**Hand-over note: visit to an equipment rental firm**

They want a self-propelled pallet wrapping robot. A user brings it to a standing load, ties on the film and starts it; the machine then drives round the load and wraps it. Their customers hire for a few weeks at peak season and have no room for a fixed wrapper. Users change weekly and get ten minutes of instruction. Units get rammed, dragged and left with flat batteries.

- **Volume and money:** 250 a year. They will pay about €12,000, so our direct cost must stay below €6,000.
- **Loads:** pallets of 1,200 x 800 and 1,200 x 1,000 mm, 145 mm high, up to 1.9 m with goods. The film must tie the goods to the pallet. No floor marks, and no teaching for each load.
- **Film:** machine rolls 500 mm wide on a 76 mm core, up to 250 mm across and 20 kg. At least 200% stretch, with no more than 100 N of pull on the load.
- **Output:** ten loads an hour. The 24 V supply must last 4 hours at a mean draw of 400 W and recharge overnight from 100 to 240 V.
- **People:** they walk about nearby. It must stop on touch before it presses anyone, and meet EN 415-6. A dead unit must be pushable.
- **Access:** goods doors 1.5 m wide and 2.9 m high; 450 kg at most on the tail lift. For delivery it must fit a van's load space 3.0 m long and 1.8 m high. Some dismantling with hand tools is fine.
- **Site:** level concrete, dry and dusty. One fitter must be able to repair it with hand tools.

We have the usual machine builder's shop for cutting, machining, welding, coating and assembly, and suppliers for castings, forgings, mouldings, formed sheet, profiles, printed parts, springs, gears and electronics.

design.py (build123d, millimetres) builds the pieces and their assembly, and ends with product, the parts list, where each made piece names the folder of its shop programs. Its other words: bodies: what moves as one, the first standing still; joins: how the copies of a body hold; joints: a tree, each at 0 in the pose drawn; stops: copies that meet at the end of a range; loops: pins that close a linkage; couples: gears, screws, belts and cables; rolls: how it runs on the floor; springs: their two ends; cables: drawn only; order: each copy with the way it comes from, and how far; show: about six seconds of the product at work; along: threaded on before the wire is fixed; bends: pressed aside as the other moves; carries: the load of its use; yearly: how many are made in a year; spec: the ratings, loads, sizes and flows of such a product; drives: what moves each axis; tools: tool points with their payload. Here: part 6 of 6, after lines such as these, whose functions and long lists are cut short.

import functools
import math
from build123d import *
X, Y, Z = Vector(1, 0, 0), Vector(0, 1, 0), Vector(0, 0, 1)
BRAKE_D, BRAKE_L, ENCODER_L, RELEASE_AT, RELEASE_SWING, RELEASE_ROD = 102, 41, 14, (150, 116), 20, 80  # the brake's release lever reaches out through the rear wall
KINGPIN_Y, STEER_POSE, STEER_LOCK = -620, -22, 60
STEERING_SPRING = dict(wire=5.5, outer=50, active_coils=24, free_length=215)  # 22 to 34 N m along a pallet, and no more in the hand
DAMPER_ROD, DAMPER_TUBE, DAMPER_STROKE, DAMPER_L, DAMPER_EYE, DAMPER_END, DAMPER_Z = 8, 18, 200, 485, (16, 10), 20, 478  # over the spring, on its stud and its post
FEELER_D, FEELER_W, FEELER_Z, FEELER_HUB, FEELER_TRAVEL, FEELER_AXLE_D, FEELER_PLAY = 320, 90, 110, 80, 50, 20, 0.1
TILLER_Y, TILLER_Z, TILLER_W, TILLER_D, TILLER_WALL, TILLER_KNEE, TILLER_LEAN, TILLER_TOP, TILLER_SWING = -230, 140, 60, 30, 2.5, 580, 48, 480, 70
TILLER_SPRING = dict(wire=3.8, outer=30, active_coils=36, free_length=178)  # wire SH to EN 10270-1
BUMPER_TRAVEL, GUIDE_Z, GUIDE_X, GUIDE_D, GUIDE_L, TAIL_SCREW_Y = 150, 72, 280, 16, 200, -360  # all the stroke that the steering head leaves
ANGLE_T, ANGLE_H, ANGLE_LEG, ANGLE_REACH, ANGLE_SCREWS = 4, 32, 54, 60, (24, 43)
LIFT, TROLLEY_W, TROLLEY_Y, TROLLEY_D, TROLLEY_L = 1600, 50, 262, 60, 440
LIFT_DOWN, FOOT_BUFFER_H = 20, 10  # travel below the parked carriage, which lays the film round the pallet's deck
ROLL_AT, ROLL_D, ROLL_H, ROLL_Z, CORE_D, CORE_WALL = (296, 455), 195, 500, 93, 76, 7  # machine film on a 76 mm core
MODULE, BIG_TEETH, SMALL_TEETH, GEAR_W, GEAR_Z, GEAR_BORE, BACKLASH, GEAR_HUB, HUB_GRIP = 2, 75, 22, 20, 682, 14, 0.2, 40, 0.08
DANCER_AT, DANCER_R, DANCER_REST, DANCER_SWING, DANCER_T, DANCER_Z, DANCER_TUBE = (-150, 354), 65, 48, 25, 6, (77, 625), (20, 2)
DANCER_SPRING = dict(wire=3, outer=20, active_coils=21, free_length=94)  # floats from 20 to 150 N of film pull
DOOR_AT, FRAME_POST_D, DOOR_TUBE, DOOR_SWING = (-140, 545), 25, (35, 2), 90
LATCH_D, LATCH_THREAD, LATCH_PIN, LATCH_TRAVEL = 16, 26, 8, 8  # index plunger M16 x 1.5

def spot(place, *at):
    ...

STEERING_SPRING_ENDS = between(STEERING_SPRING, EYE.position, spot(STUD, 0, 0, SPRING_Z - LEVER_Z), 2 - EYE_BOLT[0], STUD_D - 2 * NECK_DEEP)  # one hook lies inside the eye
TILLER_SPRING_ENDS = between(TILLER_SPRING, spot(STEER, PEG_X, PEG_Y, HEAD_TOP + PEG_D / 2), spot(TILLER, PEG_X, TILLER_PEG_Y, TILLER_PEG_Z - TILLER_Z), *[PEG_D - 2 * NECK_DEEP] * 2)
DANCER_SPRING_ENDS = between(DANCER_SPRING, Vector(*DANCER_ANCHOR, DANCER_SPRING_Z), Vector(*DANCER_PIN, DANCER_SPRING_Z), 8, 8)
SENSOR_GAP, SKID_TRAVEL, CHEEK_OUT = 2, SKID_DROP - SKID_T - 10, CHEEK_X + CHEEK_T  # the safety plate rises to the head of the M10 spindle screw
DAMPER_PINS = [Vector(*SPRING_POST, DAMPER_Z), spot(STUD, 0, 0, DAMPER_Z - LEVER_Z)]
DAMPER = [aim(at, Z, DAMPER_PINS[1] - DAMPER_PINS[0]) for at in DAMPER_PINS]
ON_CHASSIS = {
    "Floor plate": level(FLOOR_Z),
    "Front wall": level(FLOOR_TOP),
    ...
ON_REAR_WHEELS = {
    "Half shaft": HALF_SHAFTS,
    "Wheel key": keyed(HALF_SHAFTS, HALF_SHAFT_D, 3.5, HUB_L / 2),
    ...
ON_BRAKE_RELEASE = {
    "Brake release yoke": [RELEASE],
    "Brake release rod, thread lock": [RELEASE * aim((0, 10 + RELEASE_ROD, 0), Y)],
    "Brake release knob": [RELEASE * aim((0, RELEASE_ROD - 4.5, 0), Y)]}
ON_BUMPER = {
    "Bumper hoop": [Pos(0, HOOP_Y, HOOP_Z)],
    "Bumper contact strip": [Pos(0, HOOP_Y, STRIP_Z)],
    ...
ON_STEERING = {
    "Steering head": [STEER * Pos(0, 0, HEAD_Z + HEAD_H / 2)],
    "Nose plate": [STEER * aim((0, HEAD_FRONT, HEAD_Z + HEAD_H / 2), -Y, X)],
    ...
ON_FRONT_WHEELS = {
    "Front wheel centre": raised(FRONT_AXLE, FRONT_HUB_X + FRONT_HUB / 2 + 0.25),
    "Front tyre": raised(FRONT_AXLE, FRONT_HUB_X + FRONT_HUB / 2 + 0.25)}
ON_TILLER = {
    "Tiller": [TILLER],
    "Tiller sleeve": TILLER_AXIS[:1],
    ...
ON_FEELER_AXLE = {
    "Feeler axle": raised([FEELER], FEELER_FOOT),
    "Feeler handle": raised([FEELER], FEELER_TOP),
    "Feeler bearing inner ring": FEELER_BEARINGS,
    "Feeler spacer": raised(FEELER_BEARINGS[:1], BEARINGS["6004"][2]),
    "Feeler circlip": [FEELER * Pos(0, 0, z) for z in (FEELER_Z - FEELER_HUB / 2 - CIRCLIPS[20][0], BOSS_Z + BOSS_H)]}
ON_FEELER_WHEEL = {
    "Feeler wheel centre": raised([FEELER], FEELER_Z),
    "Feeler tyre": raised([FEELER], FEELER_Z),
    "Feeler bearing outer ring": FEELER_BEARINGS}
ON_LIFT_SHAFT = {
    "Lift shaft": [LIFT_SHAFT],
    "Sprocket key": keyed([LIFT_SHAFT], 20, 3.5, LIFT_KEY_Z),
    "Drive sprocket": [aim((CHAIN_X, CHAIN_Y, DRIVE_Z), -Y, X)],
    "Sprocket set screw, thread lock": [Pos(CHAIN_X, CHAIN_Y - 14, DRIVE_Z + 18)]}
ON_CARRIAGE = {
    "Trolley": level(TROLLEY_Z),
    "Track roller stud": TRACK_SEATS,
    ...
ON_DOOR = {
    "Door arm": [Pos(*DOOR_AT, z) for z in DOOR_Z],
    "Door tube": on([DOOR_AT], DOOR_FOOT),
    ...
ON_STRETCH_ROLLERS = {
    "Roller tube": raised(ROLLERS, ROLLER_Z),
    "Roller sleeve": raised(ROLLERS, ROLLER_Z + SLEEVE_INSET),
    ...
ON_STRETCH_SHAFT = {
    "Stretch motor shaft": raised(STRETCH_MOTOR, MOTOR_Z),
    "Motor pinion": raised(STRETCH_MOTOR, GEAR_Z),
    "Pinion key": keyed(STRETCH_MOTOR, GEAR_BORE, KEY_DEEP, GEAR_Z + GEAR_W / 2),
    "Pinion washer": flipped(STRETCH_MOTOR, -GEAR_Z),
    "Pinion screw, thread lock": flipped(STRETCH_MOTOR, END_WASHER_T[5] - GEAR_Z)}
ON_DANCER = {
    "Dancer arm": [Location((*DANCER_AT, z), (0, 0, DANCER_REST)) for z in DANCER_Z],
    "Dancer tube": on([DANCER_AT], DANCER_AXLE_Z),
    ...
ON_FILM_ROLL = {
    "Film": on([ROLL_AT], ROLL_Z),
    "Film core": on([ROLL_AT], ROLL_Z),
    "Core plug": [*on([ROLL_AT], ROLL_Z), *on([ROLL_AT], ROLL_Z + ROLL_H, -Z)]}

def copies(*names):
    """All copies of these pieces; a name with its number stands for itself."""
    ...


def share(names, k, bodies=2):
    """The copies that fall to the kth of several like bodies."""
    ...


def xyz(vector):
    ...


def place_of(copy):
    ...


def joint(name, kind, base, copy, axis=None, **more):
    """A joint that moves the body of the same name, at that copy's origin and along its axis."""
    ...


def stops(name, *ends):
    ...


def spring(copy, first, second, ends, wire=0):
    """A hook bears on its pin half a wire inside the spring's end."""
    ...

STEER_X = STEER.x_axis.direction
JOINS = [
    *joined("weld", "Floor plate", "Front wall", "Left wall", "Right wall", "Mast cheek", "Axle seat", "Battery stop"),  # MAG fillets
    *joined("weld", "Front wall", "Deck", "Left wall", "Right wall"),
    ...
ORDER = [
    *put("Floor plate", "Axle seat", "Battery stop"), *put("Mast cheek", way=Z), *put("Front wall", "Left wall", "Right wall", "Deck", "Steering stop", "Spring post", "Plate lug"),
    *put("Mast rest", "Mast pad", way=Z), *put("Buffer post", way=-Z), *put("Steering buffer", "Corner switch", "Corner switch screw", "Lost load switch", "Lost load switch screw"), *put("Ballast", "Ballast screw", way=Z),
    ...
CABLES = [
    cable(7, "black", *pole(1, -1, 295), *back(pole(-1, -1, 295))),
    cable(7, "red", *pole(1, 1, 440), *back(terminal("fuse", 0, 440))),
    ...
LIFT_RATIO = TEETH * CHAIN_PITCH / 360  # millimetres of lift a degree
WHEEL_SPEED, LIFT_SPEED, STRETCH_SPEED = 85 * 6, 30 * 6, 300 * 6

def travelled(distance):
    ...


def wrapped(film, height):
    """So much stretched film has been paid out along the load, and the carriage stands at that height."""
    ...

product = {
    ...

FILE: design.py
    "bodies": {
        "chassis": copies(*ON_CHASSIS),
        "left wheel": share(ON_REAR_WHEELS, 0),
        "right wheel": share(ON_REAR_WHEELS, 1),
        "brake release": copies(*ON_BRAKE_RELEASE),
        "bumper": copies(*ON_BUMPER),
        "steering": copies(*ON_STEERING),
        "damper": copies("Damper tube"),
        "damper rod": copies("Damper rod"),
        "left front wheel": share(ON_FRONT_WHEELS, 0),
        "right front wheel": share(ON_FRONT_WHEELS, 1),
        "tiller": copies(*ON_TILLER),
        "feeler height": copies(*ON_FEELER_AXLE),
        "feeler wheel": copies(*ON_FEELER_WHEEL),
        "lift drive": copies(*ON_LIFT_SHAFT),
        "idler sprocket": copies("Idler sprocket"),
        "lift": copies(*ON_CARRIAGE),
        **{f"track roller {k}": [copy] for k, copy in enumerate(copies("Track roller"), 1)},
        "stretch motor": copies(*ON_STRETCH_SHAFT),
        "slow roller": copies(*share(ON_STRETCH_ROLLERS, 0), "Stretch gear", "Gear hub"),
        "fast roller": copies(*share(ON_STRETCH_ROLLERS, 1), "Roller pinion"),
        **{name: share(["Guide roller", "Guide bearing outer ring"], k, 3) for k, name in enumerate(("entry roller", "middle roller", "dancer roller"))},
        "dancer": copies(*ON_DANCER, *share(["Guide bearing inner ring"], 2, 3)),
        "door": copies(*ON_DOOR, *share(["Guide bearing inner ring"], 0, 3), *share(["Guide bearing inner ring"], 1, 3)),
        "door latch": copies("Door latch pin"),
        "film roll": copies(*ON_FILM_ROLL),
        "safety plate": copies("Safety plate")},
    "joins": JOINS,
    # With hood and tiller off and its four lock screws out, the mast folds forward on the hinge bolt for shipping; it is listed as fixed
    "joints": [
        joint("left wheel", "hinge", "chassis", "Rear rim-1", X),
        joint("right wheel", "hinge", "chassis", "Rear rim-2", X),
        joint("brake release", "hinge", "chassis", "Brake release yoke-1", range=[0, RELEASE_SWING], holds_by=["Brake release yoke-1", "Traction brake and encoder-1"]),
        joint("bumper", "slide", "chassis", "Bumper guide-1", Y, range=[0, BUMPER_TRAVEL]),
        joint("steering", "hinge", "chassis", "Kingpin housing-1", range=[-STEER_LOCK - STEER_POSE, STEER_LOCK - STEER_POSE], holds_by="load"),  # the spring turns it right until the feeler meets the pallet
        joint("damper", "hinge", "chassis", "Damper tube-1"),
        joint("damper rod", "slide", "damper", "Damper rod-1", DAMPER[0].x_axis.direction, range=[round(DAMPER_L - k * DAMPER_STROKE - (DAMPER_PINS[1] - DAMPER_PINS[0]).length, 1) for k in (1, 0)]),
        joint("left front wheel", "hinge", "steering", "Front tyre-1", STEER_X),
        joint("right front wheel", "hinge", "steering", "Front tyre-2", STEER_X),
        joint("tiller", "hinge", "steering", "Tiller sleeve-1", range=[0, TILLER_SWING]),
        joint("feeler height", "slide", "steering", "Feeler boss-1", range=[0, FEELER_TRAVEL], holds_by=["Feeler knob-1", "Feeler axle-1"]),
        joint("feeler wheel", "hinge", "feeler height", "Feeler tyre-1"),
        joint("lift", "slide", "chassis", "Anchor block-1", Z, range=[-LIFT_DOWN, LIFT]),
        joint("lift drive", "hinge", "chassis", "Drive sprocket-1"),
        joint("idler sprocket", "hinge", "chassis", "Idler sprocket-1"),
        *(joint(f"track roller {k}", "hinge", "lift", copy, X) for k, copy in enumerate(copies("Track roller"), 1)),
        joint("stretch motor", "hinge", "lift", "Motor pinion-1"),
        joint("slow roller", "hinge", "lift", "Roller tube-1"),
        joint("fast roller", "hinge", "lift", "Roller tube-2"),
        joint("dancer", "hinge", "lift", "Dancer pivot-1", range=[0, DANCER_SWING]),
        joint("dancer roller", "hinge", "dancer", "Guide roller-3"),
        joint("door", "hinge", "lift", "Door tube-1", range=[0, DOOR_SWING], after={"door latch": LATCH_TRAVEL}, holds_by=["Door latch pin-1", "Top plate-1"]),
        joint("door latch", "slide", "door", "Door latch pin-1", range=[0, LATCH_TRAVEL]),  # its own spring pushes the pin into the top plate
        joint("entry roller", "hinge", "door", "Guide roller-1"),
        joint("middle roller", "hinge", "door", "Guide roller-2"),
        joint("film roll", "hinge", "lift", "Film-1", lifts_off=True),
        joint("safety plate", "slide", "lift", "Safety plate guide-1", Z, range=[0, SKID_TRAVEL], holds_by="load")],
    "stops": [
        *stops("bumper", (0, "Bumper bracket-1", "Bumper guide-1"), (BUMPER_TRAVEL, "Bumper hoop-1", "Bumper tail screw-1")),
        *stops("steering", (STEER_LOCK - STEER_POSE, "Lever dog-1", "Steering stop-1"), (-STEER_LOCK - STEER_POSE, "Lever dog-1", "Steering stop-2")),
        *stops("tiller", (0, "Tiller-1", "Tiller pad-1"), (TILLER_SWING, "Tiller-1", "Tiller stop-1")),
        *stops("feeler height", (0, "Feeler circlip-2", "Feeler boss-1"), (FEELER_TRAVEL, "Feeler axle-1", "Feeler boss-1")),
        *stops("lift", (-LIFT_DOWN, "Trolley-1", "Foot buffer-1"), (LIFT, "Trolley-1", "Lift buffer-1")),
        *stops("dancer", (0, "Dancer arm-2", "Dancer stop-1"), (DANCER_SWING, "Dancer arm-2", "Dancer stop-1")),
        *stops("door", (0, "Door arm-2", "Door stop-1"), (DOOR_SWING, "Door arm-2", "Door stop-2")),
        *stops("brake release", (0, "Brake release rod, thread lock-1", "Left wall-1"), (RELEASE_SWING, "Brake release rod, thread lock-1", "Left wall-1")),
        *stops("safety plate", (0, "Safety plate-1", "Safety plate guide-1"), (SKID_TRAVEL, "Safety plate-1", "Spindle screw-1"))],
    "loops": [{"between": ["damper rod", "steering"], "at": xyz(DAMPER_PINS[1]), "axis": [0, 0, 1]}],
    "couples": [
        {"follows": "lift", "drive": "lift drive", "ratio": LIFT_RATIO, "between": ["Chain anchor-1", "Drive sprocket-1"], "belt": "Chain-1"},  # the anchor is a link of one strand
        {"follows": "idler sprocket", "drive": "lift drive", "between": ["Idler sprocket-1", "Drive sprocket-1"], "belt": "Chain-1"},
        {"follows": "slow roller", "drive": "stretch motor", "ratio": -SMALL_TEETH / BIG_TEETH, "between": ["Stretch gear-1", "Motor pinion-1"]},
        {"follows": "fast roller", "drive": "stretch motor", "ratio": -1, "between": ["Roller pinion-1", "Motor pinion-1"]}],
    "bends": [["Steering buffer-1", "Feeler arm-1"]],
    "springs": [
        *(spring(copy, "chassis", "bumper", [spot(place_of(copy), 0, 0, z) for z in (0, GUIDE_L - ANGLE_T)]) for copy in copies("Bumper spring")),
        spring("Steering spring-1", "chassis", "steering", STEERING_SPRING_ENDS, STEERING_SPRING["wire"]),
        spring("Tiller spring-1", "steering", "tiller", TILLER_SPRING_ENDS, TILLER_SPRING["wire"]),
        spring("Dancer spring-1", "lift", "dancer", DANCER_SPRING_ENDS, DANCER_SPRING["wire"])],
    "rolls": {"along": [0, -1, 0], "wheels": [["left wheel", "Rear tyre-1"], ["right wheel", "Rear tyre-2"]]},
    # One motor and one brake serve both rear wheels through the differential; each is listed with half the axle's torque
    "drives": [
        {"joint": "left wheel", "by": ["Transaxle case-1", "Half shaft-1"], "rated": 18, "peak": 45, "speed": WHEEL_SPEED, "brake": True},
        {"joint": "right wheel", "by": ["Transaxle case-1", "Half shaft-2"], "rated": 18, "peak": 45, "speed": WHEEL_SPEED, "brake": True},
        {"joint": "lift drive", "by": ["Lift gearbox-1", "Lift shaft-1"], "rated": 22, "peak": 45, "speed": LIFT_SPEED, "brake": True},
        {"joint": "stretch motor", "by": ["Stretch motor-1", "Stretch motor shaft-1"], "rated": 7, "peak": 14, "speed": STRETCH_SPEED}],
    "tools": [{"on": "Roll spindle-1", "at": [*ROLL_AT, ROLL_Z + ROLL_H / 2], "payload_kg": 20}],
    "cables": CABLES,
    "order": ORDER,
    "show": [
        {"move": {"tiller": 55, "steering": -STEER_POSE}, "seconds": 1},
        {"move": travelled(300), "seconds": 1},
        {"move": {"tiller": 0}, "seconds": 0.7},
        {"move": {**travelled(1000), **wrapped(700, LIFT - 20), "dancer": 15}, "seconds": 2.5},
        {"move": {**travelled(1500), **wrapped(1200, 0), "dancer": 0, "steering": -20}, "seconds": 2.5}],
    "carries": [{"on": ["Core plug-1"], "newtons": 200}],
    "spec": {
        "grams": 326600,
        "size": [1260, 1565, 2560], "volts": 24, "watts": 400, "run_hours": 4,  # mean draw over a wrap, and what 70% of the batteries' charge gives at that
        "loads": [{"on": "Guide roller-3", "newtons": 100, "way": [-1, 0, 0]}, {"on": "Guide roller-2", "newtons": 400, "way": [0, 1, 0]},  # the film's pull, and its two strands under stretch
                  {"on": "Feeler tyre-1", "newtons": 160, "way": [0, 1, 0]}]}}  # the pallet
